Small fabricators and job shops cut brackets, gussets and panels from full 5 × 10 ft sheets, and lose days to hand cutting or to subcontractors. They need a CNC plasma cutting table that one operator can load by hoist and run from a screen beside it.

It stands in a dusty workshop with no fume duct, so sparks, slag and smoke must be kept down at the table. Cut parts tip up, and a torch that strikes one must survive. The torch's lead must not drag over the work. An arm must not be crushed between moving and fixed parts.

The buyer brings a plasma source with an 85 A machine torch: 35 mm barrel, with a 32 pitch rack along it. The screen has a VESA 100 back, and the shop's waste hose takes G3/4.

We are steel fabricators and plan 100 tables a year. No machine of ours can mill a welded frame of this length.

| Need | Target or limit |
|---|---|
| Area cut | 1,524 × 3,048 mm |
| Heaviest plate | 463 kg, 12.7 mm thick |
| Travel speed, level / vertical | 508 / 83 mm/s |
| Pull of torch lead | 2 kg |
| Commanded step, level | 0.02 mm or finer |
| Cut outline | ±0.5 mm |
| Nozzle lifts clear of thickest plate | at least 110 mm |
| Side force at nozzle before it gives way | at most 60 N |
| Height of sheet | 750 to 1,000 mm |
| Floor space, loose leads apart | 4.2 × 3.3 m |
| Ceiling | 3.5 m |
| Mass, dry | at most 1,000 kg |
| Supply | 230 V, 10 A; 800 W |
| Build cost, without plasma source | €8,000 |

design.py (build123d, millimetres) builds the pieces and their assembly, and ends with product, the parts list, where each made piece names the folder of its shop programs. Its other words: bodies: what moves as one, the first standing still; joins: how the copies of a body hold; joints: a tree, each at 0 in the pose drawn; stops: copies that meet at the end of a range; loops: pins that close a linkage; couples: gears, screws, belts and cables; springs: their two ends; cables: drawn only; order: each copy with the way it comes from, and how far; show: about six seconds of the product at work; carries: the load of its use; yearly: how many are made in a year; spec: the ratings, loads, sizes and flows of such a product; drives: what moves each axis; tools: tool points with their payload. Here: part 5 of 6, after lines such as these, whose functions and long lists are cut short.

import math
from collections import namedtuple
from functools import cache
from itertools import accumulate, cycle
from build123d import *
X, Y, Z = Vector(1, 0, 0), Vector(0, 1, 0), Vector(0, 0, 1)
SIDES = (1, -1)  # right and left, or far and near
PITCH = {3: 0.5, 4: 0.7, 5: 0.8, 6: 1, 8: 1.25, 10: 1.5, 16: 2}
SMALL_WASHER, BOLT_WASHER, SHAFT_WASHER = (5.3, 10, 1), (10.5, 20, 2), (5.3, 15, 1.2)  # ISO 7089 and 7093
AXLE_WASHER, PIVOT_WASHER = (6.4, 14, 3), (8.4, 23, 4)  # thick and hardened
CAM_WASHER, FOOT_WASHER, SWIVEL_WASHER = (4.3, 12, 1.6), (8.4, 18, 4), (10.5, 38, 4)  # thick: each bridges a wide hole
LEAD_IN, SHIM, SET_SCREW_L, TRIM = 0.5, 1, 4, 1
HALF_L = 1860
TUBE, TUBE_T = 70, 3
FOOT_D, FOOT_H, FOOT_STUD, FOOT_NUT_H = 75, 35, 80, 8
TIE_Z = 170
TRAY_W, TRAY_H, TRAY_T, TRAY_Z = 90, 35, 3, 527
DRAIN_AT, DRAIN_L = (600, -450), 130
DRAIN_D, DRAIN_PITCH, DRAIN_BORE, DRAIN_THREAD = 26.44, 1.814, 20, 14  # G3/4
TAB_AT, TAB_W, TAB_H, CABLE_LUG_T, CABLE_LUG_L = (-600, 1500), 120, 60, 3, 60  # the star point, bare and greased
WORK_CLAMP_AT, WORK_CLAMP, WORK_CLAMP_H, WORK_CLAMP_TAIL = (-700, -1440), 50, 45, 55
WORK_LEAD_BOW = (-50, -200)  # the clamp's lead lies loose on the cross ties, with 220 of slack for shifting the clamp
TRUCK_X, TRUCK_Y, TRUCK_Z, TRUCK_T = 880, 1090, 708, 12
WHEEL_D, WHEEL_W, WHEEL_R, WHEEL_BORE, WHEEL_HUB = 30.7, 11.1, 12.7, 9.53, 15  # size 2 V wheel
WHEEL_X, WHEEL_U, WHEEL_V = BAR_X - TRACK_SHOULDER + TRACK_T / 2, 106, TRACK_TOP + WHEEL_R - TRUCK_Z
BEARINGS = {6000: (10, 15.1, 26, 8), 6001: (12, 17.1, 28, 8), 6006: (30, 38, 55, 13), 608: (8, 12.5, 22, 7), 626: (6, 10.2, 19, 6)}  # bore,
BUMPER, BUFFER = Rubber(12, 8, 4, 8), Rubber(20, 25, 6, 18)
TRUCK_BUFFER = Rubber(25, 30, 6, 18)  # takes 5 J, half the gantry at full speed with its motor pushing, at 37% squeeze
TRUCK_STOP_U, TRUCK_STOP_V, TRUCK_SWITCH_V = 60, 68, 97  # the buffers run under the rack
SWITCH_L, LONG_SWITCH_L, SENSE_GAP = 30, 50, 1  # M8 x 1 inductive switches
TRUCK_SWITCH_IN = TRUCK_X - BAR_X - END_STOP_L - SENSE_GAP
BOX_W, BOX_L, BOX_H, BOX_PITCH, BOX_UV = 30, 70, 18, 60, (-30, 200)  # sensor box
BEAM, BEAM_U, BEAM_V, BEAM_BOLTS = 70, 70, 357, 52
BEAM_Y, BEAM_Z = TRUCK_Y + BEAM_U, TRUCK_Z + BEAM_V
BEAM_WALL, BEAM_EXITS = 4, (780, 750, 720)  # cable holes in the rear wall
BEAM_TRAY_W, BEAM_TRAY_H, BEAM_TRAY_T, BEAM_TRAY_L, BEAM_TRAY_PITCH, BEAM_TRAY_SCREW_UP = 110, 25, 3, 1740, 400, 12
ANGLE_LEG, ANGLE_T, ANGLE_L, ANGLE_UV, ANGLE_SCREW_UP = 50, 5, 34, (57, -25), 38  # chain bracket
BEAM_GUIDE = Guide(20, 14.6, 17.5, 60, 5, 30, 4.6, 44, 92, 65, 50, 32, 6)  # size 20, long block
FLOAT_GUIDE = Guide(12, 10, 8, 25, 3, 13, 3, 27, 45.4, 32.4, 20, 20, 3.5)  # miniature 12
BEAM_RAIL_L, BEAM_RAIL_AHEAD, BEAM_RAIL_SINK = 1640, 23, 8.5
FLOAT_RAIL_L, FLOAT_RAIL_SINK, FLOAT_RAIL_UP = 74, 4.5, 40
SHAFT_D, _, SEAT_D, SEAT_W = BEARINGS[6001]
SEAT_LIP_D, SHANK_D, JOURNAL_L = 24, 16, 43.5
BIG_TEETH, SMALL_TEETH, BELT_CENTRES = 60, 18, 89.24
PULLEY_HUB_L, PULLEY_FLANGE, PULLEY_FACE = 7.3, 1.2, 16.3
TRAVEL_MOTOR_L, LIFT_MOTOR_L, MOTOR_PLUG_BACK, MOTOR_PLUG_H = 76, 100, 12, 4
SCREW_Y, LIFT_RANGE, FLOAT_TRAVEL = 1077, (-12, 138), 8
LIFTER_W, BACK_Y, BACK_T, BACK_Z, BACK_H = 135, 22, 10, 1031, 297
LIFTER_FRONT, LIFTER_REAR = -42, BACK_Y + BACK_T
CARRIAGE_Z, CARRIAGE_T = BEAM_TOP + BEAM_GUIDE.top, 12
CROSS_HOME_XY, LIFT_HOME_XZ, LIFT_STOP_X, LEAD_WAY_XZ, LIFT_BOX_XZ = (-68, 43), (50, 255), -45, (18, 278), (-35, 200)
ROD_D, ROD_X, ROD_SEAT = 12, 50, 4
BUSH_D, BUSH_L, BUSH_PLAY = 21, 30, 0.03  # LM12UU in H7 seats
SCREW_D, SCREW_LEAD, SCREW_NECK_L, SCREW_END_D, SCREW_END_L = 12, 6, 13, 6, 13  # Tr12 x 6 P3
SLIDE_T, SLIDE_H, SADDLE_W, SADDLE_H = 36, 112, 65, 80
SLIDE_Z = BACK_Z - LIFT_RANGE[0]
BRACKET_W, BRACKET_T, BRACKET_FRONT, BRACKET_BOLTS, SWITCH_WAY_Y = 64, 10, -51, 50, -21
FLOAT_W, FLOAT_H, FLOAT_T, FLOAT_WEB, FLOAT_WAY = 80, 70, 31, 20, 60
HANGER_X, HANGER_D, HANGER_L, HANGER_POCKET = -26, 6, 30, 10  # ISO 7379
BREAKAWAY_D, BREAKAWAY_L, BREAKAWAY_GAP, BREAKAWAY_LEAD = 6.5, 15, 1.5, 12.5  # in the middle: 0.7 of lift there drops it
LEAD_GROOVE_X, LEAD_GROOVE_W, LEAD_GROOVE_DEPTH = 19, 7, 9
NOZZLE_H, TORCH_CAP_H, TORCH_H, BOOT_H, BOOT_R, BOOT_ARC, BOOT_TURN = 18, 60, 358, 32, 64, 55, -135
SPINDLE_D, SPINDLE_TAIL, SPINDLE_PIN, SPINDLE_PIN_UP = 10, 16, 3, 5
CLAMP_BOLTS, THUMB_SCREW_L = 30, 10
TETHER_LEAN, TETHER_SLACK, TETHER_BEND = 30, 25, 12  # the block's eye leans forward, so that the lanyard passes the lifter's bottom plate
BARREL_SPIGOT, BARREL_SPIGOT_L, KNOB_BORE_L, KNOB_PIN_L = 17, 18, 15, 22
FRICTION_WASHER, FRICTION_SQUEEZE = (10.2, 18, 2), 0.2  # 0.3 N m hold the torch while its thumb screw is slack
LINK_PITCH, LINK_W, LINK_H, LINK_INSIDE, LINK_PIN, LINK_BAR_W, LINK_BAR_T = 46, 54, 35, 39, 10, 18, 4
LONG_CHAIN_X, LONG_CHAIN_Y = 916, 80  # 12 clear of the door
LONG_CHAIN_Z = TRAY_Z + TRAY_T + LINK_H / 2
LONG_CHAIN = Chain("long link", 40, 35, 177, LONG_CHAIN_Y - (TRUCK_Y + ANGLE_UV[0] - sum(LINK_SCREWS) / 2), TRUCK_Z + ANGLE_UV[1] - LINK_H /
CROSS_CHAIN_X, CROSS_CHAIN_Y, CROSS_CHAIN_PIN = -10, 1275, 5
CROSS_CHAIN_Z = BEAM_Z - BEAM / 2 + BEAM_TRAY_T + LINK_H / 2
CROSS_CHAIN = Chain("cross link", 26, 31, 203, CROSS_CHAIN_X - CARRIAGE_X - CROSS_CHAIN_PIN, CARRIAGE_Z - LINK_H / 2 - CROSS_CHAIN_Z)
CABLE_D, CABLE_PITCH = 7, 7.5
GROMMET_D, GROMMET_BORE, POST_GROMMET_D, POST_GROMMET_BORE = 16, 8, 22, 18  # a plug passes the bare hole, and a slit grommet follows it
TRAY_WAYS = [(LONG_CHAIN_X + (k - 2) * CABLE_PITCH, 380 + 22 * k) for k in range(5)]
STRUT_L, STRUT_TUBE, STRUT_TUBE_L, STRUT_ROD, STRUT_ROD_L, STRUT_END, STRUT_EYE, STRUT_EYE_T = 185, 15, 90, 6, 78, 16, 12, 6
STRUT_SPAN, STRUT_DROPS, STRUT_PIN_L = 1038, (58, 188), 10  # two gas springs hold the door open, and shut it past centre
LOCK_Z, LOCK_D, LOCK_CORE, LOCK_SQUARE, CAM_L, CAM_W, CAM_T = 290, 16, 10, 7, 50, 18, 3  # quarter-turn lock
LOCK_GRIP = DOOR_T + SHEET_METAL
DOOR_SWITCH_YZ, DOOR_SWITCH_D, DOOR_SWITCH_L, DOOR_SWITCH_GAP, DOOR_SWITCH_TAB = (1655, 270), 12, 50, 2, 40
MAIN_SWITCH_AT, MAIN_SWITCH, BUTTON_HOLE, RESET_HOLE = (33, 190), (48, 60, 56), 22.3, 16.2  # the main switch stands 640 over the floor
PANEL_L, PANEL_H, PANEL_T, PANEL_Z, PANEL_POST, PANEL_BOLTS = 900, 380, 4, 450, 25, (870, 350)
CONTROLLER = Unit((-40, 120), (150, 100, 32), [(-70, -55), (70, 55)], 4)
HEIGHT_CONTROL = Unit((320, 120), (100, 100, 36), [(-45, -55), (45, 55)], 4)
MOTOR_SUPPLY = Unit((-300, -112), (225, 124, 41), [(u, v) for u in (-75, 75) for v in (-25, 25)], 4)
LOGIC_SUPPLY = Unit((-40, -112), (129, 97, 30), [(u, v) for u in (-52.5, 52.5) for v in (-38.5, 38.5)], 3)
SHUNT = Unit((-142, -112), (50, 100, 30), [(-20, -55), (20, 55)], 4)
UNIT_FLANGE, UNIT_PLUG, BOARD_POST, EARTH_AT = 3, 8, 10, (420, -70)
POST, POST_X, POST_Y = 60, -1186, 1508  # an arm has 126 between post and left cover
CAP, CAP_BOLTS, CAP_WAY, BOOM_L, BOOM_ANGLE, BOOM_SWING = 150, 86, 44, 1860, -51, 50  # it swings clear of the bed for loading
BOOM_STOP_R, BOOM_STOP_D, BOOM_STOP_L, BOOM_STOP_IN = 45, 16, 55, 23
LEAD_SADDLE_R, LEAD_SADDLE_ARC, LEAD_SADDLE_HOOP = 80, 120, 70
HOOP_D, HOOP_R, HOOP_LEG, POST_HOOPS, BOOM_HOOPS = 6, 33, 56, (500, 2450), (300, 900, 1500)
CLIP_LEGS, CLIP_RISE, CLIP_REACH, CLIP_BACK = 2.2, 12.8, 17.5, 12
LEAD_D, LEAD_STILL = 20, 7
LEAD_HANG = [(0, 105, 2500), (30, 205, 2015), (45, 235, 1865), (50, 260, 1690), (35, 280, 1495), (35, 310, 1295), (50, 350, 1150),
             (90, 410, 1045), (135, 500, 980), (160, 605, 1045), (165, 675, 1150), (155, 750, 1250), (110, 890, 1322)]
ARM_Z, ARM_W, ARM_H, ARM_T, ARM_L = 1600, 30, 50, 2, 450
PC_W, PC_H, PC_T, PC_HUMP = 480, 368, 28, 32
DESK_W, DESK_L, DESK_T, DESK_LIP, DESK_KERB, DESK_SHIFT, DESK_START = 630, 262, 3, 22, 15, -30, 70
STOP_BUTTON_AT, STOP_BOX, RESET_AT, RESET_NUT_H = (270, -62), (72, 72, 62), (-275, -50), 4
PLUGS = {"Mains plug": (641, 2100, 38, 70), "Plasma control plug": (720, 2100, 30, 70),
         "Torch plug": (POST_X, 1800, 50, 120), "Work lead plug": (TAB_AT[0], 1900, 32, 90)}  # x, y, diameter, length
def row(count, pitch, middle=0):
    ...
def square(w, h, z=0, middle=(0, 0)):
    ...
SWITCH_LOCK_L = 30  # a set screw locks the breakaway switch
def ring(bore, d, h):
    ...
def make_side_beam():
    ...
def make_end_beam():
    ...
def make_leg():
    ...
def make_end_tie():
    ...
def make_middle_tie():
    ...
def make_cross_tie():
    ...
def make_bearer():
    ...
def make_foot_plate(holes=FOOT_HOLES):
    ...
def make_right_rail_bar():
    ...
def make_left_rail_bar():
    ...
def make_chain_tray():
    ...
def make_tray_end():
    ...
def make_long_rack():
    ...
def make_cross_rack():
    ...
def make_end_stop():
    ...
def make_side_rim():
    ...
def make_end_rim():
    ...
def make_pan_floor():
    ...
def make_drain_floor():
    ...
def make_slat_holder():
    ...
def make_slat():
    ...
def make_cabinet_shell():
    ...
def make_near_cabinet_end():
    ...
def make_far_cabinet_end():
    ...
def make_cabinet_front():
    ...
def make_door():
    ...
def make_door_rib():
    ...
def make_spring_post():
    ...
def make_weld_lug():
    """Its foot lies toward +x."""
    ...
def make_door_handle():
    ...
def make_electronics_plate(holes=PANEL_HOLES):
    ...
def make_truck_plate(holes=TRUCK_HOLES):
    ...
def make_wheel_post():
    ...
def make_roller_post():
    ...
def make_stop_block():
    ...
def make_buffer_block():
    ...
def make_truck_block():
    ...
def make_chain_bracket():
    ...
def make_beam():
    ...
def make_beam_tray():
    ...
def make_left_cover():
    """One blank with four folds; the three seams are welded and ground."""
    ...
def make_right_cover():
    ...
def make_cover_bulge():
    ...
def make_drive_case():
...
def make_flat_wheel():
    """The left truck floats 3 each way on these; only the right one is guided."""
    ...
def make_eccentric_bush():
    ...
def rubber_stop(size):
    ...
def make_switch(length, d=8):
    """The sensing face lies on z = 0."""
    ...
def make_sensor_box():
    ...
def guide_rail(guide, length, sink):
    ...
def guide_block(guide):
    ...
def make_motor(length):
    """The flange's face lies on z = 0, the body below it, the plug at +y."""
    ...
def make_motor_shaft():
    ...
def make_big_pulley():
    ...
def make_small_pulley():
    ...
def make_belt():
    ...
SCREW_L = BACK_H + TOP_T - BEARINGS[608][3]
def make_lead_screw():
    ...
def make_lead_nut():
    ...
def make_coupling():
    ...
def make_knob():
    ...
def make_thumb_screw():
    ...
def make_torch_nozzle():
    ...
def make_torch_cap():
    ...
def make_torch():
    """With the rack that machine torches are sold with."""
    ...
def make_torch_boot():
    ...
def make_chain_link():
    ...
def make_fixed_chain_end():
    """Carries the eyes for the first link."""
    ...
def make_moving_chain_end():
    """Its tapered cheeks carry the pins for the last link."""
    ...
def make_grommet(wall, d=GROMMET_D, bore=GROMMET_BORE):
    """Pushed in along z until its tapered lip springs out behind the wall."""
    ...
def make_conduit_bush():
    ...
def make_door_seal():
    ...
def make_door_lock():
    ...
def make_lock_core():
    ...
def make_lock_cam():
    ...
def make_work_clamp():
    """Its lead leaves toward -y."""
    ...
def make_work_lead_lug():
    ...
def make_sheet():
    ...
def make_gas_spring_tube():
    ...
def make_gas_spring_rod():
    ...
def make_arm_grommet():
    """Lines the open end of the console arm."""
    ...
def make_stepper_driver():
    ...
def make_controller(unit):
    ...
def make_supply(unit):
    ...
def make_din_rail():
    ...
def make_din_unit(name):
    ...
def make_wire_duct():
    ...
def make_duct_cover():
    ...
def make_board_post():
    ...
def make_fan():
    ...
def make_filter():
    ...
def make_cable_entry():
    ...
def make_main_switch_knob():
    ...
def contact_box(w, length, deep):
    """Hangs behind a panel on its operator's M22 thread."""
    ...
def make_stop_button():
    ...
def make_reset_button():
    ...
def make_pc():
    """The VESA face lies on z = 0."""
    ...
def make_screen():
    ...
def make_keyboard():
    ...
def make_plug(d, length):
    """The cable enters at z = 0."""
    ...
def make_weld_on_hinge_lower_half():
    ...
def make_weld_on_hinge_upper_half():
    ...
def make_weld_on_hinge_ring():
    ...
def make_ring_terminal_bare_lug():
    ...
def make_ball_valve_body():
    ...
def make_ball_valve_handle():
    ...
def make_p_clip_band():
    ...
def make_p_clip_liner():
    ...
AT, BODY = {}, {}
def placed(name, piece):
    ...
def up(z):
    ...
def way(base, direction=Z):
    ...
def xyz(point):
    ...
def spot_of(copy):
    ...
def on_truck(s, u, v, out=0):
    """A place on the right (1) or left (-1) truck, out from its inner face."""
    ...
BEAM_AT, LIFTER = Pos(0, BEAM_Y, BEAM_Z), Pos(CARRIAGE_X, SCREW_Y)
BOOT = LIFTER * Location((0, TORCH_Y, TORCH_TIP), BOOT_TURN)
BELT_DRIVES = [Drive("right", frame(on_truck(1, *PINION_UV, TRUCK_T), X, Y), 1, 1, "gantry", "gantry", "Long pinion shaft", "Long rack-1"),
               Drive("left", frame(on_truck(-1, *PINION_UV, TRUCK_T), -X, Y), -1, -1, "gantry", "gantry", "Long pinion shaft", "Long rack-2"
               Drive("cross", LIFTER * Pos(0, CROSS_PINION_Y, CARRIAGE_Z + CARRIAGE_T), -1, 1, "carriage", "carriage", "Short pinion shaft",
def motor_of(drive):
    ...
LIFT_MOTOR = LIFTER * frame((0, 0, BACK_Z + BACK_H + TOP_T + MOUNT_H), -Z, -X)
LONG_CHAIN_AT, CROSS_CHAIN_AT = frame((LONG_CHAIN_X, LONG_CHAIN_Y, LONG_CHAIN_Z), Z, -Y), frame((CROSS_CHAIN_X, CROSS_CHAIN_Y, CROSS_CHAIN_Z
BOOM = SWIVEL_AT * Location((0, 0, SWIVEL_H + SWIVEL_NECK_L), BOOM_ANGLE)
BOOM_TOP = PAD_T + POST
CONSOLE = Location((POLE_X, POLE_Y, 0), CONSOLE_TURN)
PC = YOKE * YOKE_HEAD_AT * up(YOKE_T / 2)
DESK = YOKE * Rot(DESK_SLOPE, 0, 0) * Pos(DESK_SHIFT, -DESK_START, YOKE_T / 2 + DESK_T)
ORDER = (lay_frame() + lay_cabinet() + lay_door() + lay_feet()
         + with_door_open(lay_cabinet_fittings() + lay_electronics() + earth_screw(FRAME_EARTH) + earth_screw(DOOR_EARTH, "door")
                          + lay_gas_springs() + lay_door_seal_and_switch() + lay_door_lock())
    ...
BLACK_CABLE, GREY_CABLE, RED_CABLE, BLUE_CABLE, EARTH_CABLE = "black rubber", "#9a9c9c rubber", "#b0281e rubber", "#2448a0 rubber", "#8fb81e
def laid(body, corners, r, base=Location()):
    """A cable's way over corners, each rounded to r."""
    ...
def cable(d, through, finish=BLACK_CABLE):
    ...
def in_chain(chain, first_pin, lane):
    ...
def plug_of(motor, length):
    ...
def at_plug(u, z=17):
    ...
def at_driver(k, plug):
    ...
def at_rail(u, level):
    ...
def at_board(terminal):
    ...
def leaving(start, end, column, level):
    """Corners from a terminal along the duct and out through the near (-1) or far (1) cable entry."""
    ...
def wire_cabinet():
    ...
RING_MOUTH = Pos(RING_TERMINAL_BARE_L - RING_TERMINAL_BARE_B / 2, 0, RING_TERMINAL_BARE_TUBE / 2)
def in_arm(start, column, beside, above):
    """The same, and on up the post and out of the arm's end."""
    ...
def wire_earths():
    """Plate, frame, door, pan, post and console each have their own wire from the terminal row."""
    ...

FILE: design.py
def wire_gantry():
    bend, lead, lead_bend = 3 * CABLE_D + LEAD_IN, 3.5, 11
    socket_out, box_top = TRUCK_T + BOX_H + 6, BOX_UV[1] + BOX_L / 2
    socket_vs, rise_u = row(4, 12, BOX_UV[1]), WHEEL_U

    def to_truck(k, start):
        """From the cabinet through tray and long chain; gives the way so far and the corners that rise in the right cover."""
        x, y = TRAY_WAYS[k]
        corners = leaving(start, -1, k, 1)
        last = corners[-1]
        corners += [(last.X, y, last.Z), (x, y, last.Z), (x, y, LONG_CHAIN_Z + 8), (x, y - 120, LONG_CHAIN_Z), (x, LONG_CHAIN_Y + LINK_PITCH / 2, LONG_CHAIN_Z)]
        so_far = laid("frame", corners, bend) + in_chain(LONG_CHAIN, LONG_CHAIN_AT, x - LONG_CHAIN_X)
        out, low = x - TRUCK_X, ANGLE_UV[1] - LINK_H / 2
        return so_far, [on_truck(1, ANGLE_UV[0], low, out), on_truck(1, rise_u, low, out), on_truck(1, rise_u, 20, out + 30)], out + 30

    def in_beam(x, lane):
        return Vector(x, BEAM_Y + lane[0], BEAM_Z + lane[1])

    def to_carriage(k, corners, lane):
        """Through beam, beam tray and cross chain; gives the way and the corners that rise behind the cross drive."""
        x, y, floor = BEAM_EXITS[k], CROSS_CHAIN_Y + (1 - k) * CABLE_PITCH, BEAM_Z - BEAM / 2 + BEAM_TRAY_T + CABLE_D / 2 + LEAD_IN
        corners = corners + [in_beam(x, lane), (x, y, BEAM_Z), (x - 150, y, floor), (200, y, floor), (100, y, CROSS_CHAIN_Z), (CROSS_CHAIN_X + LINK_PITCH / 2, y, CROSS_CHAIN_Z)]
        return (laid("gantry", corners, bend) + in_chain(CROSS_CHAIN, CROSS_CHAIN_AT, CROSS_CHAIN_Y - y),
                [(u, y - SCREW_Y, CARRIAGE_Z - LINK_H / 2) for u in (30, BELT_CENTRES + 8)])

    def over_truck(out, lane):
        return [on_truck(1, rise_u, 250, out), on_truck(1, BEAM_U + lane[0], 310, out), in_beam(TRUCK_X + out, lane)]

    so_far, corners, out = to_truck(4, at_driver(0, "motor"))
    plug = plug_of(motor_of(BELT_DRIVES[0]), TRAVEL_MOTOR_L)
    cable(CABLE_D, so_far + laid("gantry", corners + [on_truck(1, rise_u, 130, out), (plug.X, plug.Y, TRUCK_Z + 130), plug], bend), GREY_CABLE)
    so_far, corners, out = to_truck(0, at_driver(1, "motor"))
    plug, lane = plug_of(motor_of(BELT_DRIVES[1]), TRAVEL_MOTOR_L), (4, -9)
    corners += over_truck(out, lane) + [in_beam(-TRUCK_X - 50, lane), on_truck(-1, BEAM_U, 130, 50), (plug.X, plug.Y, TRUCK_Z + 130), plug]
    cable(CABLE_D, so_far + laid("gantry", corners, bend), GREY_CABLE)

    cross_plug, lift_plug = (plug_of(motor, length) - LIFTER.position for motor, length in ((motor_of(BELT_DRIVES[2]), TRAVEL_MOTOR_L), (LIFT_MOTOR, LIFT_MOTOR_L)))
    over_case, box_x, box_z = CARRIAGE_Z + 80, LIFT_BOX_XZ[0], BACK_Z + LIFT_BOX_XZ[1]
    for k, lane in enumerate(((8, 0), (0, 0), (-8, 0))):
        if k < 2:
            so_far, corners, out = to_truck(k + 1, at_driver(k + 2, "motor"))
            corners += over_truck(out, lane)
        else:
            so_far, corners = [], [on_truck(1, BOX_UV[0] - 7, v, 21) for v in (box_top, 290)] + [on_truck(1, BEAM_U + lane[0], 290, 55), in_beam(TRUCK_X + 55, lane)]
        across, corners = to_carriage(k, corners, lane)
        x, y, _ = corners[-1]
        corners += ([(cross_plug.X, y, cross_plug.Z), cross_plug],
                    [(x, y, over_case + 9), (40, y, over_case + 9), (40, 52, over_case + 9), (35, 52, 1340), (0, 62, lift_plug.Z), lift_plug],
                    [(x, y, over_case), (box_x, y, over_case), (box_x, 100, over_case), (box_x, 100, box_z + 65), (box_x, 41, box_z + 65), (box_x, 41, box_z + BOX_L / 2)])[k]
        cable(CABLE_D, so_far + across + laid("carriage", corners, bend, LIFTER))

    so_far, corners, out = to_truck(3, at_board("sensors"))
    corners += [on_truck(1, rise_u, 265, out), on_truck(1, BOX_UV[0] + 7, 265, 21), on_truck(1, BOX_UV[0] + 7, box_top, 21)]
    cable(CABLE_D, so_far + laid("gantry", corners, bend), GREY_CABLE)
    for (s, e), v in zip([(s, e) for s in SIDES for e in SIDES], socket_vs):
        corners = [on_truck(s, e * WHEEL_U, TRUCK_SWITCH_V + rise, out) for rise, out in ((0, LONG_SWITCH_L - TRUCK_SWITCH_IN), (0, 39), (55, 39))]
        corners += [in_beam(end * (TRUCK_X + 40), (-7 + 2 * e, -9)) for end in (-1, 1) if s < 0]
        cable(lead, laid("gantry", corners + [on_truck(1, BOX_UV[0], v, out) for out in (66, socket_out)], lead_bend))

    sockets = [[(box_x, y, z) for y in (76, LIFTER_REAR + BOX_H + 6)] for z in row(4, 12, box_z)]
    (x, y, z), lowest = (spot_of("Proximity switch-1") * up(SWITCH_L)).position - LIFTER.position, sockets[0][0][2]
    cable(lead, laid("carriage", [(x, y, z), (x, y, lowest), (x, 76, lowest)] + sockets[0], lead_bend, LIFTER))
    x, y, z = (spot_of("Proximity switch-2") * up(SWITCH_L)).position - LIFTER.position
    cable(lead, laid("carriage", [(x, y, z), (x, 86, z)] + sockets[1], lead_bend, LIFTER))
    on_top = (spot_of("Proximity switch-3") * up(SWITCH_L)).position - LIFTER.position
    x, y, z = (spot_of("Breakaway switch-1") * up(BREAKAWAY_LEAD)).position - LIFTER.position
    starts = (laid("float", [on_top, on_top + Z * 8], lead_bend, LIFTER),
              laid("float", [(BREAKAWAY_D / 2, y, z), (LEAD_GROOVE_X, y, z)] + [(LEAD_GROOVE_X, SWITCH_WAY_Y, z + rise) for rise in (0, FLOAT_H)], 8, LIFTER))
    for start, socket, s, d in zip(starts, sockets[:1:-1], (-1, 1), (lead, 2.5)):
        x, z = LEAD_WAY_XZ[0] + 2 * s, BACK_Z + LEAD_WAY_XZ[1]
        slack = [["carriage", xyz(LIFTER.position + Vector(ROD_X + 4 * s, LIFTER_FRONT + 8, SLIDE_Z + SLIDE_H + 70)), xyz(Z)]]
        cable(d, start + slack + laid("carriage", [(x, 0, z), (x, 76, z)] + socket, lead_bend, LIFTER))


def wire_console():
    """Three cables run through the conduit, up inside the post and through the arm."""
    under_pc = [[(PC * Pos(x, y, PC_HUMP - 4)).position for y in (-PC_H / 2 - 6, 49 - PC_H / 2)] for x in (-110, -130)]
    box = DESK * Pos(*STOP_BUTTON_AT, -DESK_T - STOP_BOX[2] / 2)
    to_box = [(CONSOLE * Pos(-55, -5, ARM_Z - 17)).position, (CONSOLE * Pos(-55, -5, 1480)).position, (box * Pos(0, 80)).position, (box * Pos(0, STOP_BOX[1] / 2)).position]
    for k, (start, end) in enumerate(((at_rail(360, 2), to_box), (at_plug(0), under_pc[0]), (at_rail(180, 3), under_pc[1]))):
        corners = in_arm(start, k, *square(6.6, 6.6)[k][:2])
        if k:
            corners.append(end[0] + way(CONSOLE, Y) * 60)
        cable(6, laid("frame", corners + end, 19))
    reset = [(*RESET_AT, z) for z in (-30, -46)]
    cable(4, laid("frame", reset + [(-150, -30, -12), (150, -30, -12), (190, STOP_BUTTON_AT[1], -20), (STOP_BUTTON_AT[0] - STOP_BOX[0] / 2, STOP_BUTTON_AT[1], -20)], 12.5, DESK))


def wire_work():
    """The work lead comes to the pan's tab; a second lead goes on from there to the clamp on the sheet."""
    x, y, d, _ = PLUGS["Work lead plug"]
    first, second = ((lug * Pos(0, -CABLE_LUG_L, 7)).position for lug in AT["Work lead lug"])
    cable(11, laid("frame", [(x, y, d / 2), (x, first.Y, d / 2), first], 80))
    tail, on_ties, y = (spot_of("Work clamp-1") * Pos(0, -WORK_CLAMP_TAIL, WORK_CLAMP_H / 2)).position, TIE_Z + TUBE / 2 + 6, -HALF_L - 40
    cable(11, laid("frame", [second, (second.X, second.Y, on_ties), (*WORK_LEAD_BOW, on_ties), (tail.X, y, on_ties), (tail.X, y, tail.Z), tail], 50))


def wire_torch():
    """The lead runs over the boom's saddles; a steel lanyard catches the holder when it breaks away."""
    x, y, d, _ = PLUGS["Torch plug"]
    behind, on_boom, bend = POST_Y + POST / 2 + LEAD_D / 2 + 2, BOOM_TOP + CLIP_RISE, LEAD_SADDLE_R + TUBE_T / 2 + CLIP_RISE
    riser = laid("frame", [(x, y, d / 2), (x, behind, d / 2), (x, behind, POST_HOOPS[-1] + 50)], bend)
    rear, tip, low = -CAP / 2 - bend, BOOM_L - CAP / 2 + bend, on_boom - bend - LEAD_D
    over = laid("boom", [(rear, 0, low), (rear, 0, on_boom), (tip, 0, on_boom), (tip, 0, low)], bend, BOOM)
    mouth = BOOT * Pos(BOOT_R, 0, TORCH_H + BOOT_H) * Rot(0, BOOT_ARC, 0) * Pos(-BOOT_R, 0)
    points = [Vector(p) for p in (over[-1][1], *LEAD_HANG, mouth.position)]
    loop = [["boom" if k < LEAD_STILL else "torch", xyz(p), xyz(((p - a).normalized() + (b - p).normalized()).normalized())]
            for k, (a, p, b) in enumerate(zip(points, points[1:], points[2:]))]
    cable(LEAD_D, riser + over + loop + [["torch", xyz(mouth.position), xyz(way(mouth, -Z))]], "#77777a rubber")
    eyes = [(spot * RING_MOUTH).position for spot in AT["Tether eye"]]
    sag = eyes[0] + way(AT["Tether eye"][0], X) * TETHER_SLACK
    cable(1.5, laid("float", [eyes[0], sag, (eyes[1].X, eyes[1].Y, sag.Z), eyes[1]], TETHER_BEND), "steel")


wire_cabinet()
wire_earths()
wire_gantry()
wire_console()
wire_work()
wire_torch()


if __name__ == "__main__":
    assembly = Compound(children=[
        *placed("Side beam", make_side_beam()),  # Side beam
        *placed("End beam", make_end_beam()),  # End beam
        *placed("Bearer", make_bearer()),  # Bearer
        *placed("Leg", make_leg()),  # Leg
        *placed("Foot plate", make_foot_plate()),  # Foot plate
        *placed("End tie", make_end_tie()),  # End tie
        *placed("Post seat", make_post_seat()),  # Post seat
        *placed("Middle tie", make_middle_tie()),  # Middle tie
        *placed("Cross tie", make_cross_tie()),  # Cross tie
        AT["Right rail bar"][0] * make_right_rail_bar(),  # Right rail bar-1

        AT["Left rail bar"][0] * make_left_rail_bar(),  # Left rail bar-1
        AT["Chain tray"][0] * make_chain_tray(),  # Chain tray-1
        AT["Tray end"][0] * make_tray_end(),  # Tray end-1
        AT["Conduit"][0] * make_conduit(),  # Conduit-1
        *placed("Conduit bush", make_conduit_bush()),  # Conduit bush
        AT["Cabinet shell"][0] * make_cabinet_shell(),  # Cabinet shell-1
        AT["Near cabinet end"][0] * make_near_cabinet_end(),  # Near cabinet end-1
        AT["Far cabinet end"][0] * make_far_cabinet_end(),  # Far cabinet end-1
        AT["Cabinet front"][0] * make_cabinet_front(),  # Cabinet front-1
        *placed("Plate spacer", nut(6, PANEL_POST)),  # Plate spacer
        *placed("Plate screw", cap_screw(6, 12)),  # Plate screw
        AT["Door"][0] * make_door(),  # Door-1
        *placed("Hinge pin", make_weld_on_hinge_lower_half()),  # Hinge pin
        *placed("Hinge ring", make_weld_on_hinge_ring()),  # Hinge ring
        *placed("Hinge sleeve", make_weld_on_hinge_upper_half()),  # Hinge sleeve
        *placed("Weld lug", make_weld_lug()),  # Weld lug
        *placed("Spring post", make_spring_post()),  # Spring post
        *placed("Door rib", make_door_rib()),  # Door rib
        AT["Door seal"][0] * make_door_seal(),  # Door seal-1
        AT["Door switch"][0] * make_switch(DOOR_SWITCH_L, DOOR_SWITCH_D),  # Door switch-1
        *placed("Door switch nut", nut(DOOR_SWITCH_D, 4, flats=17)),  # Door switch nut
        AT["Door lock"][0] * make_door_lock(),  # Door lock-1
        AT["Lock core"][0] * make_lock_core(),  # Lock core-1
        AT["Door lock nut"][0] * nut(LOCK_D, 4, flats=19),  # Door lock nut-1
        AT["Lock cam"][0] * make_lock_cam(),  # Lock cam-1
        AT["Cam washer"][0] * ring(*CAM_WASHER),  # Cam washer-1
        *placed("Levelling foot", make_foot()),  # Levelling foot
        *placed("Foot nut", nut(16, FOOT_NUT_H)),  # Foot nut
        *placed("Grommet", make_grommet(TRAY_T)),  # Grommet
        *placed("Air filter", make_filter()),  # Air filter
        *placed("Cable entry", make_cable_entry()),  # Cable entry
        AT["Fan"][0] * make_fan(),  # Fan-1
        *placed("Case screw", cap_screw(4, 20)),  # Case screw
        *placed("Panel screw", cap_screw(4, 8)),  # Panel screw
        *placed("Sheet nut", nut(4, 3.2, 1.8)),  # Sheet nut
        AT["Main switch knob"][0] * make_main_switch_knob(),  # Main switch knob-1
        AT["Main switch"][0] * contact_box(*MAIN_SWITCH),  # Main switch-1
        AT["DIN rail"][0] * make_din_rail(),  # DIN rail-1
        AT["Terminal row"][0] * make_din_unit("Terminal row"),  # Terminal row-1
        AT["Breaker"][0] * make_din_unit("Breaker"),  # Breaker-1
        AT["Contactor"][0] * make_din_unit("Contactor"),  # Contactor-1
        AT["Safety relay"][0] * make_din_unit("Safety relay"),  # Safety relay-1
        AT["Electronics plate"][0] * make_electronics_plate(),  # Electronics plate-1
        *placed("Stepper driver", make_stepper_driver()),  # Stepper driver
        AT["Motion controller"][0] * make_controller(CONTROLLER),  # Motion controller-1
        AT["Height controller"][0] * make_controller(HEIGHT_CONTROL),  # Height controller-1
        AT["Motor supply"][0] * make_supply(MOTOR_SUPPLY),  # Motor supply-1
        AT["Logic supply"][0] * make_supply(LOGIC_SUPPLY),  # Logic supply-1
        AT["Shunt regulator"][0] * make_controller(SHUNT),  # Shunt regulator-1
        AT["Wire duct"][0] * make_wire_duct(),  # Wire duct-1
        *placed("Board post", make_board_post()),  # Board post
        AT["Interface board"][0] * make_interface_board(),  # Interface board-1
        *placed("Board screw", cap_screw(3, 6)),  # Board screw
        *placed("Supply screw", cap_screw(3, 8)),  # Supply screw
        AT["Earth stud"][0] * cap_screw(5, 14),  # Earth stud-1
        *placed("Earth ring", make_ring_terminal_bare_lug()),  # Earth ring
        *placed("Small washer", ring(*SMALL_WASHER)),  # Small washer
        AT["Earth stud nut"][0] * nut(5, 4.7),  # Earth stud nut-1
        AT["Duct cover"][0] * make_duct_cover(),  # Duct cover-1
        *placed("Bracket screw", cap_screw(5, 12)),  # Bracket screw
        *placed("Gas spring rod", make_gas_spring_rod()),  # Gas spring rod
        *placed("Gas spring tube", make_gas_spring_tube()),  # Gas spring tube
        *placed("Axle washer", ring(*AXLE_WASHER)),  # Axle washer
        *placed("Spring pin", shoulder_screw(STRUT_ROD, STRUT_PIN_L, 5, 9.5, 10, 4.5)),  # Spring pin
        AT["Door handle"][0] * make_door_handle(),  # Door handle-1
        *placed("Cover screw", button_screw(4, 10)),  # Cover screw
        *placed("V track", make_v_track()),  # V track
        *placed("Flat track", make_flat_track()),  # Flat track
        *placed("Long rack", make_long_rack()),  # Long rack
        *placed("Track screw", button_screw(4, 12)),  # Track screw
        *placed("Rack screw", sunk_screw(5, 30)),  # Rack screw
        *placed("Side rim", make_side_rim()),  # Side rim
        *placed("End rim", make_end_rim()),  # End rim
        AT["Drain floor"][0] * make_drain_floor(),  # Drain floor-1
        *placed("Pan floor", make_pan_floor()),  # Pan floor
        AT["Drain nipple"][0] * ring(DRAIN_BORE, DRAIN_D, DRAIN_L),  # Drain nipple-1
        AT["Work tab"][0] * make_work_tab(),  # Work tab-1
        *placed("Slat holder", make_slat_holder()),  # Slat holder
        *placed("Slat", make_slat()),  # Slat
        AT["Drain valve"][0] * make_ball_valve_body(),  # Drain valve-1
        AT["Drain lever"][0] * make_ball_valve_handle(),  # Drain lever-1
        *placed("Work lead lug", make_work_lead_lug()),  # Work lead lug
        *placed("Bolt washer", ring(*BOLT_WASHER)),  # Bolt washer
        *placed("Through bolt", hex_bolt(10, 35)),  # Through bolt
        *placed("Bolt nut", nut(10, 8.4, 1.6)),  # Bolt nut
        AT["Beam"][0] * make_beam(),  # Beam-1
        AT["Beam rail"][0] * guide_rail(BEAM_GUIDE, BEAM_RAIL_L, BEAM_RAIL_SINK),  # Beam rail-1
        AT["Cross rack"][0] * make_cross_rack(),  # Cross rack-1
        AT["Beam tray"][0] * make_beam_tray(),  # Beam tray-1
        *placed("Beam grommet", make_grommet(BEAM_WALL)),  # Beam grommet
        *placed("Rail screw", cap_screw(5, 20)),  # Rail screw
        AT["Beam block"][0] * guide_block(BEAM_GUIDE),  # Beam block-1
        *placed("Buffer block", make_buffer_block()),  # Buffer block
        *placed("Buffer screw", sunk_screw(5, 35)),  # Buffer screw
        *placed("Buffer", rubber_stop(BUFFER)),  # Buffer
        *placed("Truck block", make_truck_block()),  # Truck block
        *placed("Truck block screw", sunk_screw(8, 55)),  # Truck block screw
        *placed("Truck buffer", rubber_stop(TRUCK_BUFFER)),  # Truck buffer
        *placed("Stop block", make_stop_block()),  # Stop block
        *placed("Block screw", sunk_screw(5, 25)),  # Block screw
        *placed("Truck plate", make_truck_plate()),  # Truck plate
        *placed("Wheel outer ring", make_v_wheel()),  # Wheel outer ring
        *placed("Wheel inner ring", ring(WHEEL_BORE, WHEEL_HUB, WHEEL_W)),  # Wheel inner ring
        *placed("Flat wheel outer ring", make_flat_wheel()),  # Flat wheel outer ring
        *placed("Flat wheel inner ring", ring(WHEEL_BORE, WHEEL_HUB, WHEEL_W)),  # Flat wheel inner ring
        *placed("Wheel post", make_wheel_post()),  # Wheel post
        *placed("Wheel screw", cap_screw(6, 80)),  # Wheel screw
        *placed("Axle nut", nut(6, 5.2, 1.8)),  # Axle nut
        *placed("Roller outer ring", outer_ring(6000)),  # Roller outer ring
        *placed("Roller inner ring", inner_ring(6000)),  # Roller inner ring
        *placed("Roller post", make_roller_post()),  # Roller post
        *placed("Roller screw", cap_screw(8, 30)),  # Roller screw
        *placed("Roller end screw", button_screw(6, 12)),  # Roller end screw
        *placed("Eccentric bush", make_eccentric_bush()),  # Eccentric bush
        *placed("Limit switch", make_switch(LONG_SWITCH_L)),  # Limit switch
        *placed("Proximity switch", make_switch(SWITCH_L)),  # Proximity switch
        *placed("Lock nut", nut(8, 4)),  # Lock nut
        AT["Sensor box"][0] * make_sensor_box(),  # Sensor box-1
        AT["Junction box"][0] * make_sensor_box(),  # Junction box-1
        *placed("Box screw", cap_screw(4, 25)),  # Box screw
        AT["Chain bracket"][0] * make_chain_bracket(),  # Chain bracket-1
        *placed("Beam screw", cap_screw(8, 30)),  # Beam screw
        *placed("End stop", make_end_stop()),  # End stop
        *placed("End stop screw", sunk_screw(6, 40)),  # End stop screw
        AT["Carriage plate"][0] * make_carriage_plate(),  # Carriage plate-1
        AT["Carriage rib"][0] * make_carriage_rib(),  # Carriage rib-1
        AT["Stop bar"][0] * make_stop_bar(),  # Stop bar-1
        *placed("Carriage screw", cap_screw(5, 18)),  # Carriage screw
        AT["Bumper"][0] * rubber_stop(BUMPER),  # Bumper-1
        AT["Lifter back"][0] * make_lifter_back(),  # Lifter back-1
        AT["Lifter grommet"][0] * make_grommet(BACK_T),  # Lifter grommet-1
        *placed("Back screw", sunk_screw(5, 20)),  # Back screw
        AT["Lifter bottom"][0] * make_lifter_bottom(),  # Lifter bottom-1
        *placed("Guide rod", make_guide_rod()),  # Guide rod
        AT["Foot bearing outer ring"][0] * outer_ring(626),  # Foot bearing outer ring-1
        AT["Foot bearing inner ring"][0] * inner_ring(626),  # Foot bearing inner ring-1
        AT["Lift slide"][0] * make_lift_slide(),  # Lift slide-1
        *placed("Ball bush", ring(ROD_D + BUSH_PLAY, BUSH_D - BUSH_PLAY, BUSH_L)),  # Ball bush
        AT["Float block"][0] * make_float_block(),  # Float block-1
        *placed("Magnet", make_magnet()),  # Magnet
        AT["Float bracket"][0] * make_float_bracket(),  # Float bracket-1
        AT["Float spring"][0] * make_float_spring(),  # Float spring-1
        AT["Float rail"][0] * guide_rail(FLOAT_GUIDE, FLOAT_RAIL_L, FLOAT_RAIL_SINK),  # Float rail-1
        *placed("Float rail screw", cap_screw(3, 8)),  # Float rail screw
        *placed("Grease plug", button_screw(6, 6)),  # Grease plug
        AT["Float guide"][0] * guide_block(FLOAT_GUIDE),  # Float guide-1
        AT["Breakaway switch"][0] * make_switch(BREAKAWAY_L, BREAKAWAY_D),  # Breakaway switch-1
        AT["Switch lock screw"][0] * set_screw(5, SWITCH_LOCK_L),  # Switch lock screw-1
        *placed("Float screw", cap_screw(3, 16)),  # Float screw
        AT["Feeler arm"][0] * make_feeler_arm(),  # Feeler arm-1
        *placed("Feeler screw", button_screw(4, 12)),  # Feeler screw
        *placed("Hanger screw", shoulder_screw(HANGER_D, HANGER_L, 5, 9.5, 10, 4.5)),  # Hanger screw
        AT["Lead nut"][0] * make_lead_nut(),  # Lead nut-1
        AT["Lead screw"][0] * make_lead_screw(),  # Lead screw-1
        AT["Lifter top"][0] * make_lifter_top(),  # Lifter top-1
        *placed("Top screw", cap_screw(5, 25)),  # Top screw
        AT["Head bearing outer ring"][0] * outer_ring(608),  # Head bearing outer ring-1
        AT["Head bearing inner ring"][0] * inner_ring(608),  # Head bearing inner ring-1
        AT["Coupling"][0] * make_coupling(),  # Coupling-1
        AT["Screw shim"][0] * ring(8.1, 12, SHIM),  # Screw shim-1
        AT["Motor mount"][0] * make_motor_mount(),  # Motor mount-1
        AT["Lift motor"][0] * make_motor(LIFT_MOTOR_L),  # Lift motor-1
        AT["Lift motor shaft"][0] * make_motor_shaft(),  # Lift motor shaft-1
        *placed("Mount screw", cap_screw(5, 60)),  # Mount screw
        *placed("Long pinion shaft", make_long_pinion_shaft()),  # Long pinion shaft
        *placed("Big pulley", make_big_pulley()),  # Big pulley
        *placed("Belt", make_belt()),  # Belt
        *placed("Small pulley", make_small_pulley()),  # Small pulley
        *placed("Mesh spring", make_mesh_spring()),  # Mesh spring
        *placed("Drive case", make_drive_case()),  # Drive case
        *placed("Pinion bearing outer ring", outer_ring(6001)),  # Pinion bearing outer ring
        *placed("Pinion bearing inner ring", make_pinion_bearing_inner_ring()),  # Pinion bearing inner ring
        *placed("Pulley spacer", ring(SHAFT_D + 0.1, SHANK_D, SHIM)),  # Pulley spacer
        *placed("Key", make_key()),  # Key
        *placed("Dowel", make_dowel()),  # Dowel
        *placed("Drive lid", make_drive_lid()),  # Drive lid
        *placed("Shaft washer", ring(*SHAFT_WASHER)),  # Shaft washer
        *placed("Shaft screw", cap_screw(5, 10)),  # Shaft screw
        *placed("Travel motor", make_motor(TRAVEL_MOTOR_L)),  # Travel motor
        *placed("Travel motor shaft", make_motor_shaft()),  # Travel motor shaft
        *placed("Set screw", set_screw(3, SET_SCREW_L)),  # Set screw
        *placed("Motor screw", cap_screw(4, 14)),  # Motor screw
        *placed("Spring block", make_spring_block()),  # Spring block
        *placed("Motor nut", nut(4, 3.2)),  # Motor nut
        *placed("Belt cover", make_belt_cover()),  # Belt cover
        *placed("Pivot foot washer", ring(*FOOT_WASHER)),  # Pivot foot washer
        *placed("Pivot foot screw", cap_screw(8, 25)),  # Pivot foot screw
        *placed("Pivot post", make_pivot_post()),  # Pivot post
        *placed("Pivot washer", ring(*PIVOT_WASHER)),  # Pivot washer
        *placed("Pivot screw", cap_screw(8, 16)),  # Pivot screw
        *placed("Spring block screw", cap_screw(5, 35)),  # Spring block screw
        AT["Short pinion shaft"][0] * make_short_pinion_shaft(),  # Short pinion shaft-1
        *placed("Fixed chain end", make_fixed_chain_end()),  # Fixed chain end
        *placed("Tray screw", cap_screw(4, 14)),  # Tray screw
        *placed("Moving chain end", make_moving_chain_end()),  # Moving chain end
        *placed("Chain screw", cap_screw(4, 10)),  # Chain screw
        *placed("Chain link", make_chain_link()),  # Chain link
        AT["Right cover"][0] * make_right_cover(),  # Right cover-1
        *placed("Cover bulge", make_cover_bulge()),  # Cover bulge
        AT["Left cover"][0] * make_left_cover(),  # Left cover-1
        AT["Breakaway disc"][0] * make_breakaway_disc(),  # Breakaway disc-1
        *placed("Seat ball", make_ball()),  # Seat ball
        AT["Torch clamp"][0] * make_torch_clamp(),  # Torch clamp-1
        AT["Torch"][0] * make_torch(),  # Torch-1
        AT["Torch cap"][0] * make_torch_cap(),  # Torch cap-1
        AT["Torch nozzle"][0] * make_torch_nozzle(),  # Torch nozzle-1
        AT["Torch boot"][0] * make_torch_boot(),  # Torch boot-1
        AT["Knob barrel"][0] * make_knob_barrel(),  # Knob barrel-1
        AT["Clamp knob"][0] * make_knob(),  # Clamp knob-1
        AT["Holder pinion"][0] * make_holder_pinion(),  # Holder pinion-1
        AT["Friction washer"][0] * ring(*FRICTION_WASHER),  # Friction washer-1
        AT["Knob pin"][0] * ring(SPINDLE_PIN - 1.2, SPINDLE_PIN, KNOB_PIN_L),  # Knob pin-1
        AT["Thumb screw"][0] * make_thumb_screw(),  # Thumb screw-1
        *placed("Tether eye", make_ring_terminal_bare_lug()),  # Tether eye
        AT["Post"][0] * make_post(),  # Post-1
        *placed("Outrigger", make_outrigger()),  # Outrigger
        *placed("Post pad", make_post_pad()),  # Post pad
        AT["Post cap"][0] * make_post_cap(),  # Post cap-1
        *placed("Post grommet", make_grommet(TUBE_T, POST_GROMMET_D, POST_GROMMET_BORE)),  # Post grommet
        AT["Swivel housing"][0] * make_swivel_housing(),  # Swivel housing-1
        *placed("Swivel bearing outer ring", outer_ring(6006)),  # Swivel bearing outer ring
        *placed("Swivel bearing inner ring", inner_ring(6006)),  # Swivel bearing inner ring
        AT["Swivel pin"][0] * make_swivel_pin(),  # Swivel pin-1
        AT["Swivel spacer"][0] * make_swivel_spacer(),  # Swivel spacer-1
        AT["Swivel washer"][0] * ring(*SWIVEL_WASHER),  # Swivel washer-1
        AT["Boom stop"][0] * make_dowel(BOOM_STOP_D, BOOM_STOP_L),  # Boom stop-1
        AT["Boom spring"][0] * make_boom_spring(),  # Boom spring-1
        AT["Boom flange"][0] * make_boom_flange(),  # Boom flange-1
        *placed("Lead saddle", make_lead_saddle()),  # Lead saddle
        AT["Arm lug"][0] * make_arm_lug(),  # Arm lug-1
        *placed("Lead hoop", make_lead_hoop()),  # Lead hoop
        AT["Boom"][0] * make_boom(),  # Boom-1
        *placed("Post bolt", hex_bolt(10, 20)),  # Post bolt
        AT["Lead clip"][0] * make_p_clip_band(),  # Lead clip-1
        AT["Lead clip liner"][0] * make_p_clip_liner(),  # Lead clip liner-1
        AT["Arm plate"][0] * make_arm_plate(),  # Arm plate-1
        AT["Console arm"][0] * make_console_arm(),  # Console arm-1
        AT["Console forearm"][0] * make_console_forearm(),  # Console forearm-1
        AT["Console pole"][0] * make_console_pole(),  # Console pole-1
        AT["Console yoke"][0] * make_console_yoke(),  # Console yoke-1
        AT["Keyboard tray"][0] * make_keyboard_tray(),  # Keyboard tray-1
        *placed("Arm screw", cap_screw(6, 16)),  # Arm screw
        AT["PC"][0] * make_pc(),  # PC-1
        AT["Screen"][0] * make_screen(),  # Screen-1
        *placed("VESA screw", cap_screw(4, 16)),  # VESA screw
        AT["Arm grommet"][0] * make_arm_grommet(),  # Arm grommet-1
        AT["Keyboard"][0] * make_keyboard(),  # Keyboard-1
        AT["Stop button"][0] * make_stop_button(),  # Stop button-1
        AT["Reset button"][0] * make_reset_button(),  # Reset button-1
        AT["Stop box"][0] * contact_box(*STOP_BOX),  # Stop box-1
        AT["Reset nut"][0] * nut(16, RESET_NUT_H, flats=19),  # Reset nut-1
        AT["Mains plug"][0] * make_plug(*PLUGS["Mains plug"][2:]),  # Mains plug-1
        AT["Plasma control plug"][0] * make_plug(*PLUGS["Plasma control plug"][2:]),  # Plasma control plug-1
        AT["Torch plug"][0] * make_plug(*PLUGS["Torch plug"][2:]),  # Torch plug-1
        AT["Work lead plug"][0] * make_plug(*PLUGS["Work lead plug"][2:]),  # Work lead plug-1
        AT["Steel sheet"][0] * make_sheet(),  # Steel sheet-1
        AT["Work clamp"][0] * make_work_clamp(),  # Work clamp-1
    ])


def made(material, finish, *names):
    return {name: {"folder": name.lower().replace(" ", "_"), "material": material, "finish": finish} for name in names}


def standard(**sizes):
    return {name.replace("_", " "): {"bought": size} for name, size in sizes.items()}


def unit(name, material, finish, grams, *threads, **more):
    return {"bought": name, "material": material, "finish": finish, "grams": grams, **({"threads": list(threads)} if threads else {}), **more}


def thread(male, d, start, end, pitch=None):
    return {"male": male, "d": d, "pitch": pitch or PITCH[d], "from": xyz(start), "to": xyz(end)}


def sockets(d, spots, z0, z1, pitch=None):
    return [thread(False, d, (p[0], p[1], z0), (p[0], p[1], z1), pitch) for p in spots]


def guide_threads(guide):
    return sockets(guide.screw, square(guide.along, guide.across), guide.top, guide.top - guide.deep)


STEEL, SHEET_STEEL, ALUMINIUM, EXTRUSION = "mild steel S235", "steel DC01", "aluminium 6061-T6", "aluminium 6063-T6"
FRAME_BLUE, POST_BLUE, OXIDE_RED, BLACK = "#27496d paint", "#1c6fc4 paint", "#5c403b paint", "#17181a paint"
BRIGHT, ZINC, DARK, PLASTIC, GREY = "aluminium", "zinc steel", "blackened steel", "black plastic", "#b9bcbe plastic"
TRAVEL_MOTOR = "NEMA stepper motor 23, 56 x 76, D shaft 8, 1.9 N m, 2.8 A"
LONG_MOTOR = "NEMA stepper motor 23, 56 x 100, D shaft 8, 2.5 N m, 3 A"
BEAM_GUIDE_SET, FLOAT_GUIDE_SET = "profile rail and carriage 20, long, rail 1640", "profile rail and carriage miniature 12, long, rail 74"
LEAD_SCREW_SET = "lead screw Tr12 x 6 P3 with machined ends and bronze flange nut"
V_WHEEL, MACHINE_TORCH = "V guide wheel size 2 on a sealed ball bearing", "plasma machine torch 85 A, 35 mm barrel, with lead"
DRAG_CHAIN, HINGE = "cable drag chain 25 x 38, pitch 46, R55, with pivoting end brackets", "weld-on bullet hinge 14 x 80, 60 kg a pair"
GAS_SPRING = "gas strut 6/15 with eyes and cushioned end stop, stroke 60, 185 long, 200 N"
BALL_VALVE, ALL_IN_ONE = "ball valve G3/4, female, lever, DN 20, 30 bar", "all-in-one PC 20 inch, 230 V 65 W, VESA 100"
ISOLATOR, STOP_STATION = "rotary main switch, 2 poles, 230 V 20 A, 22 mm hole", "emergency stop button 60 mm, 2 NC, 24 V, with contact box"
RESET, LEAD_CLIP = "push button 16 mm, 1 NO, 24 V, red, with nut", "P-clip 20 mm, band 15 wide, rubber-lined steel, M6"
FLAT_WHEEL, SWIVEL_BEARING = "flat guide wheel size 2 on a sealed ball bearing", "ball bearing 6006-2Z, 30 x 55 x 13"
CAM_LOCK, DOOR_SWITCH = "quarter-turn cam lock 16 mm with key, detent and nut", "fail-safe inductive door switch M12 x 1 x 50, 24 V, 2 channels, 4 mm, with nuts"

PIECES = {
    **made(STEEL, FRAME_BLUE, "Side beam", "End beam", "Bearer", "Leg", "Foot plate", "End tie", "Post seat", "Middle tie", "Cross tie", "Chain tray", "Tray end", "Weld lug",
           "Spring post", "Door rib", "Conduit"),
    **made(STEEL, DARK, "Right rail bar", "Left rail bar", "End stop", "Buffer block", "Truck block"),  # the bars are bare, dark with oil
    **made(STEEL, DARK, "Slat", "Slat holder", "Work tab"),  # bare for the cutting current, masked when the pan is painted; dark from the mill
    **made(STEEL, OXIDE_RED, "Side rim", "End rim", "Pan floor", "Drain floor"),
    **made(SHEET_STEEL, FRAME_BLUE, "Cabinet shell", "Near cabinet end", "Far cabinet end", "Cabinet front", "Door"),
    **made(STEEL, POST_BLUE, "Post", "Outrigger", "Post pad", "Boom flange", "Boom", "Arm lug", "Lead hoop", "Post cap", "Swivel pin", "Lead saddle"),
    **made(STEEL, BLACK, "Arm plate", "Console arm", "Console forearm", "Console pole", "Console yoke", "Keyboard tray"),
    **made("steel C45", DARK, "Long rack", "Cross rack", "Short pinion shaft"),  # the racks are only oiled
    **made("alloy steel 42CrMo4", DARK, "Long pinion shaft"),  # quenched and tempered bar: the overhung pinion bends it at every turn
    **made("free-cutting steel 11SMnPb30", DARK, "Wheel post", "Roller post", "Pivot post", "Breakaway disc", "Holder pinion"),
    **made("hardened shaft steel", "steel", "Guide rod"),
    **made(STEEL, "steel", "Swivel spacer"),
    **made("spring steel", DARK, "Mesh spring", "Float spring", "Boom spring"),
    **made(EXTRUSION, BRIGHT, "Beam", "Beam tray", "Chain bracket", "Feeler arm"),
    **made("aluminium 5052-H32", BRIGHT, "Right cover", "Left cover", "Cover bulge", "Belt cover"),
    **made(ALUMINIUM, BRIGHT, "Truck plate", "Stop block", "Stop bar", "Drive case", "Drive lid", "Spring block", "Carriage plate", "Carriage rib", "Lifter back",
           "Lifter top", "Lifter bottom", "Motor mount", "Lift slide", "Float bracket", "Float block", "Swivel housing"),
    **made(ALUMINIUM, "#3c3d3f paint", "Torch clamp", "Knob barrel"),  # anodised dark
    **made("galvanised steel DX51D", ZINC, "Electronics plate", "Door handle"),
    **made("FR4", "green plastic", "Interface board"),
    **standard(
        Track_screw="ISO7380 M4x12", Cover_screw="ISO7380 M4x10", Rack_screw="ISO10642 M5x30", Block_screw="ISO10642 M5x25",
        Back_screw="ISO10642 M5x20", Buffer_screw="ISO10642 M5x35", Grease_plug="ISO7380 M6x6", End_stop_screw="ISO10642 M6x40",
        Board_screw="ISO4762 M3x6", Float_rail_screw="ISO4762 M3x8", Float_screw="ISO4762 M3x16", Supply_screw="ISO4762 M3x8",
        Tray_screw="ISO4762 M4x14", Earth_stud="ISO4762 M5x14", Arm_screw="ISO4762 M6x16", Pivot_screw="ISO4762 M8x16", Panel_screw="ISO4762 M4x8",
        Chain_screw="ISO4762 M4x10", VESA_screw="ISO4762 M4x16", Case_screw="ISO4762 M4x20", Box_screw="ISO4762 M4x25", Shaft_screw="ISO4762 M5x10",
        Bracket_screw="ISO4762 M5x12", Motor_screw="ISO4762 M4x14", Carriage_screw="ISO4762 M5x18", Rail_screw="ISO4762 M5x20",
        Top_screw="ISO4762 M5x25", Spring_block_screw="ISO4762 M5x35", Mount_screw="ISO4762 M5x60", Plate_screw="ISO4762 M6x12",
        Wheel_screw="ISO4762 M6x80", Roller_screw="ISO4762 M8x30", Beam_screw="ISO4762 M8x30", Switch_lock_screw="ISO4026 M5x30",
        Set_screw="ISO4026 M3x4", Post_bolt="ISO4017 M10x20", Through_bolt="ISO4017 M10x35", Axle_nut="ISO7040 M6",
        Earth_stud_nut="ISO4032 M5", Sheet_nut="ISO10511 M4", Foot_nut="ISO4035 M16", Lock_nut="ISO4035 M8x1", Small_washer="ISO7089 M5",
        Bolt_washer="ISO7089 M10", Dowel="ISO2338 4x12", Magnet="MAGNET 15x8", Seat_ball="BALL 8", Roller_outer_ring="BEARING 6000",
        Roller_inner_ring="BEARING 6000", Pinion_bearing_outer_ring="BEARING 6001", Pinion_bearing_inner_ring="BEARING 6001",
        Head_bearing_outer_ring="BEARING 608", Head_bearing_inner_ring="BEARING 608", Foot_bearing_outer_ring="BEARING 626",
        Foot_bearing_inner_ring="BEARING 626", Truck_block_screw="ISO10642 M8x55",
        Roller_end_screw="ISO7380 M6x12", Feeler_screw="ISO7380 M4x12", Motor_nut="ISO4032 M4",
        Pivot_foot_screw="ISO4762 M8x25", Boom_stop="ISO2338 16x55"),
    "Bolt nut": unit("all-metal lock nut ISO 7042 M10", STEEL, ZINC, 12, *sockets(10, [(0, 0)], 0, 10)),
    "Shaft washer": unit("large washer ISO 7093 M5, 5.3 x 15 x 1.2", STEEL, ZINC, 1.5),
    "Axle washer": unit("hardened thick washer 6.4 x 14 x 3", "steel C45", DARK, 3),
    "Pulley spacer": unit("shim ring 12 x 16 x 1", STEEL, "steel", 0.7),
    "Swivel washer": unit("thick washer 10.5 x 38 x 4", STEEL, ZINC, 33),
    "Pivot foot washer": unit("hardened thick washer 8.4 x 18 x 4", "steel C45", DARK, 6),
    "Cam washer": unit("thick washer DIN 7349, 4.3 x 12 x 1.6", STEEL, ZINC, 1.2),
    "Friction washer": unit("rubber washer 10 x 18 x 2", "rubber EPDM", "black rubber", 0.4),
    "Knob pin": unit("slotted spring pin ISO 8752, 3 x 22", "spring steel", DARK, 0.8),
    "Thumb screw": unit("knurled thumb screw DIN 653 M5 x 10 with brass tip", STEEL, ZINC, 11, thread(True, 5, (0, 0, 0), (0, 0, -THUMB_SCREW_L))),
    "Tether eye": unit("swaged eye of a steel rope lanyard 1.5", "stainless steel 304", "steel", 2),
    "Eccentric bush": unit("eccentric bush 14 x 11, bore 8, throw 1, hexagon 17", "stainless steel 303", "steel", 18),
    "Swivel bearing outer ring": unit(SWIVEL_BEARING, "bearing steel 100Cr6", "steel", 78),
    "Swivel bearing inner ring": unit(SWIVEL_BEARING, "bearing steel 100Cr6", "steel", 40),
    "Screw shim": unit("shim ring 8 x 12 x 1", STEEL, "steel", 0.5),
    "Key": unit("parallel key DIN6885 A 4 x 4 x 14", "steel C45", "steel", 1.6),
    "Pivot washer": unit("hardened thick washer DIN 6340, 8.4 x 23 x 4", "steel C45", DARK, 11),
    "Spring pin": unit("shoulder screw 6 x 10, M5, ISO 7379, 12.9", "alloy steel 42CrMo4", DARK, 6, thread(True, 5, (0, 0, 0), (0, 0, -9.5))),
    "Hanger screw": unit("shoulder screw 6 x 30, M5, ISO 7379, 12.9", "alloy steel 42CrMo4", DARK, 10, thread(True, 5, (0, 0, 0), (0, 0, -9.5))),
    "Plate spacer": unit("hexagon spacer M6 x 25, tapped through", STEEL, ZINC, 12, *sockets(6, [(0, 0)], 0, PANEL_POST)),
    "Board post": unit("hexagon spacer M3 x 10, male and female", "brass C360", "brass", 2, thread(True, 3, (0, 0, 0), (0, 0, -6)), *sockets(3, [(0, 0)], 3, BOARD_POST)),
    "Levelling foot": unit("levelling foot 75, M16 x 80, 15 kN", STEEL, ZINC, 560, thread(True, 16, (0, 0, FOOT_H), (0, 0, FOOT_H + FOOT_STUD))),
    "Grommet": unit("slit rubber grommet 16 x 8 x 3", "rubber", "black rubber", 2),
    "Beam grommet": unit("slit rubber grommet 16 x 8 x 4", "rubber", "black rubber", 2),
    "Lifter grommet": unit("slit rubber grommet 16 x 8 x 10", "rubber", "black rubber", 3),
    "Arm grommet": unit("open rubber end grommet for tube 30 x 50 x 2", "rubber", "black rubber", 6),
    "Post grommet": unit("slit rubber grommet 22 x 18 x 3", "rubber", "black rubber", 2),
    "Conduit bush": unit("rubber end grommet for conduit 32", "rubber", "black rubber", 4),
    "Door seal": unit("self-adhesive hollow door seal 12 x 12", "rubber EPDM", "black rubber", 165),
    "Door lock": unit(CAM_LOCK, "zinc", FRAME_BLUE, 15, thread(True, LOCK_D, (0, 0, 0), (0, 0, 1 - LOCK_GRIP), 1)),
    "Lock core": unit(CAM_LOCK, "brass C360", DARK, 11, *sockets(4, [(0, 0)], LEAD_IN - LOCK_GRIP - CAM_T, 7 - LOCK_GRIP)),
    "Door lock nut": unit(CAM_LOCK, STEEL, ZINC, 4, *sockets(LOCK_D, [(0, 0)], 0, 4, 1)),
    "Lock cam": unit(CAM_LOCK, STEEL, ZINC, 22),
    "Door switch": unit(DOOR_SWITCH, "stainless steel 304", "steel", 30, thread(True, DOOR_SWITCH_D, (0, 0, 0), (0, 0, DOOR_SWITCH_L), 1)),
    "Door switch nut": unit(DOOR_SWITCH, "stainless steel 304", "steel", 4, *sockets(DOOR_SWITCH_D, [(0, 0)], 0, 4, 1)),
    "Bumper": unit("rubber buffer 12 x 8 with stud M4 x 8", "rubber", "black rubber", 2, thread(True, BUMPER.screw, (0, 0, 0), (0, 0, -BUMPER.stud))),
    "Buffer": unit("rubber buffer 20 x 25 with stud M6 x 18", "rubber", "black rubber", 13, thread(True, BUFFER.screw, (0, 0, 0), (0, 0, -BUFFER.stud))),
    "Truck buffer": unit("rubber buffer 25 x 30 with stud M6 x 18", "rubber", "black rubber", 27, thread(True, TRUCK_BUFFER.screw, (0, 0, 0), (0, 0, -TRUCK_BUFFER.stud))),
    "V track": unit("hardened V track size 2 with shoulder, drilled, 1764 long", "steel C45", DARK, 850),
    "Flat track": unit("hardened flat track size 2 with shoulder, drilled, 1764 long", "steel C45", DARK, 750),
    "Flat wheel outer ring": unit(FLAT_WHEEL, "bearing steel 100Cr6", "steel", 45),
    "Flat wheel inner ring": unit(FLAT_WHEEL, "bearing steel 100Cr6", "steel", 9),
    "Wheel outer ring": unit(V_WHEEL, "bearing steel 100Cr6", "steel", 40),
    "Wheel inner ring": unit(V_WHEEL, "bearing steel 100Cr6", "steel", 9),
    "Beam rail": unit(BEAM_GUIDE_SET, "bearing steel 100Cr6", DARK, 3620),
    "Beam block": unit(BEAM_GUIDE_SET, "bearing steel 100Cr6", "steel", 390, *guide_threads(BEAM_GUIDE)),
    "Float rail": unit(FLOAT_GUIDE_SET, "stainless steel 420", "steel", 48),
    "Float guide": unit(FLOAT_GUIDE_SET, "stainless steel 420", "steel", 54, *guide_threads(FLOAT_GUIDE)),
    "Ball bush": unit("linear ball bush LM12UU, 12 x 21 x 30", "bearing steel 100Cr6", "steel", 42),
    "Lead screw": unit(LEAD_SCREW_SET, "steel C45", "steel", 230, thread(True, 8, (0, 0, SCREW_L + BEARINGS[608][3]), (0, 0, SCREW_L + SCREW_NECK_L), 1)),
    "Lead nut": unit(LEAD_SCREW_SET, "phosphor bronze", "brass", 45),

    "Coupling": unit("jaw coupling 20 x 25, 5 N m, bores 6 and 8, with clamp screws", "aluminium 7075-T6", BRIGHT, 18),
    "Travel motor": unit(TRAVEL_MOTOR, STEEL, BLACK, 1034),
    "Travel motor shaft": unit(TRAVEL_MOTOR, STEEL, "steel", 16),
    "Lift motor": unit(LONG_MOTOR, STEEL, "#3a3a3c paint", 1334),
    "Lift motor shaft": unit(LONG_MOTOR, STEEL, "steel", 16),
    "Big pulley": unit("timing pulley 3GT, 60 teeth, 15 mm belt, bore 12 with keyway", ALUMINIUM, BRIGHT, 135),
    "Small pulley": unit("timing pulley 3GT, 18 teeth, 15 mm belt, bore 8", ALUMINIUM, BRIGHT, 10,
                         *[thread(False, 3, side * 4 + Z * PULLEY_HUB_L / 2, side * 8 + Z * PULLEY_HUB_L / 2) for side in (X, Y)]),
    "Belt": unit("timing belt 3GT round-tooth 3 mm, 15 wide, endless, 300 long, 100 teeth", "rubber", "black rubber", 11, flexible=True),
    "Chain link": unit(DRAG_CHAIN, "PA6-GF30", "#2b2b2b plastic", 34),
    "Fixed chain end": unit(DRAG_CHAIN, "PA6-GF30", "#2b2b2b plastic", 24),
    "Moving chain end": unit(DRAG_CHAIN, "PA6-GF30", "#2b2b2b plastic", 21),
    "Clamp knob": unit("star knob 55 with steel hub, bore 10, cross-drilled", "PA6-GF30", PLASTIC, 45),
    "Torch": unit(MACHINE_TORCH, "PA6-GF30", "#8f8a80 plastic", 620),
    "Torch cap": unit(MACHINE_TORCH, "PA6-GF30", "#2e2420 plastic", 60),
    "Torch nozzle": unit(MACHINE_TORCH, "copper", "copper", 25),
    "Torch boot": unit(MACHINE_TORCH, "PVC", PLASTIC, 65),
    "Torch plug": unit("central plug of the plasma torch lead, 85 A", "PA6-GF30", PLASTIC, 200),
    "Work lead plug": unit("twist plug of the work lead, 200 A", "rubber", "black rubber", 70),
    "Work lead lug": unit("crimp ring terminal 25 mm2, M10", "copper", "copper", 40),
    "Work clamp": unit("work clamp 200 A with switchable neodymium magnet", STEEL, ZINC, 600),
    "Plasma control plug": unit("circular plug, 14 poles, keyed", "PA6-GF30", PLASTIC, 40),
    "Mains plug": unit("earthed mains plug 230 V 16 A", "PVC", PLASTIC, 55),
    "Proximity switch": unit("inductive proximity switch M8 x 1 x 30, 24 V, PNP, 2 mm on all metals", "stainless steel 304", "steel", 12, thread(True, 8, (0, 0, 0), (0, 0, SWITCH_L), 1)),
    "Limit switch": unit("inductive proximity switch M8 x 1 x 50, 24 V, PNP, 2 mm", "stainless steel 304", "steel", 17, thread(True, 8, (0, 0, 0), (0, 0, LONG_SWITCH_L), 1)),
    "Breakaway switch": unit("inductive proximity switch 6.5 x 15, side lead, 24 V, PNP, 2 mm, immune to magnets", "stainless steel 304", "steel", 4),
    "Junction box": unit("sensor junction box, 4 x M8 sockets on inside terminals, 8-core trunk in and out, 24 V", "PBT-GF30", PLASTIC, 60),
    "Sensor box": unit("sensor distribution box, 4 x M8 sockets, 6-core trunk, 24 V", "PBT-GF30", PLASTIC, 55),
    "Drain nipple": unit("welding nipple G3/4 x 130", STEEL, OXIDE_RED, 240, thread(True, DRAIN_D, (0, 0, 0), (0, 0, DRAIN_THREAD + 3), DRAIN_PITCH)),
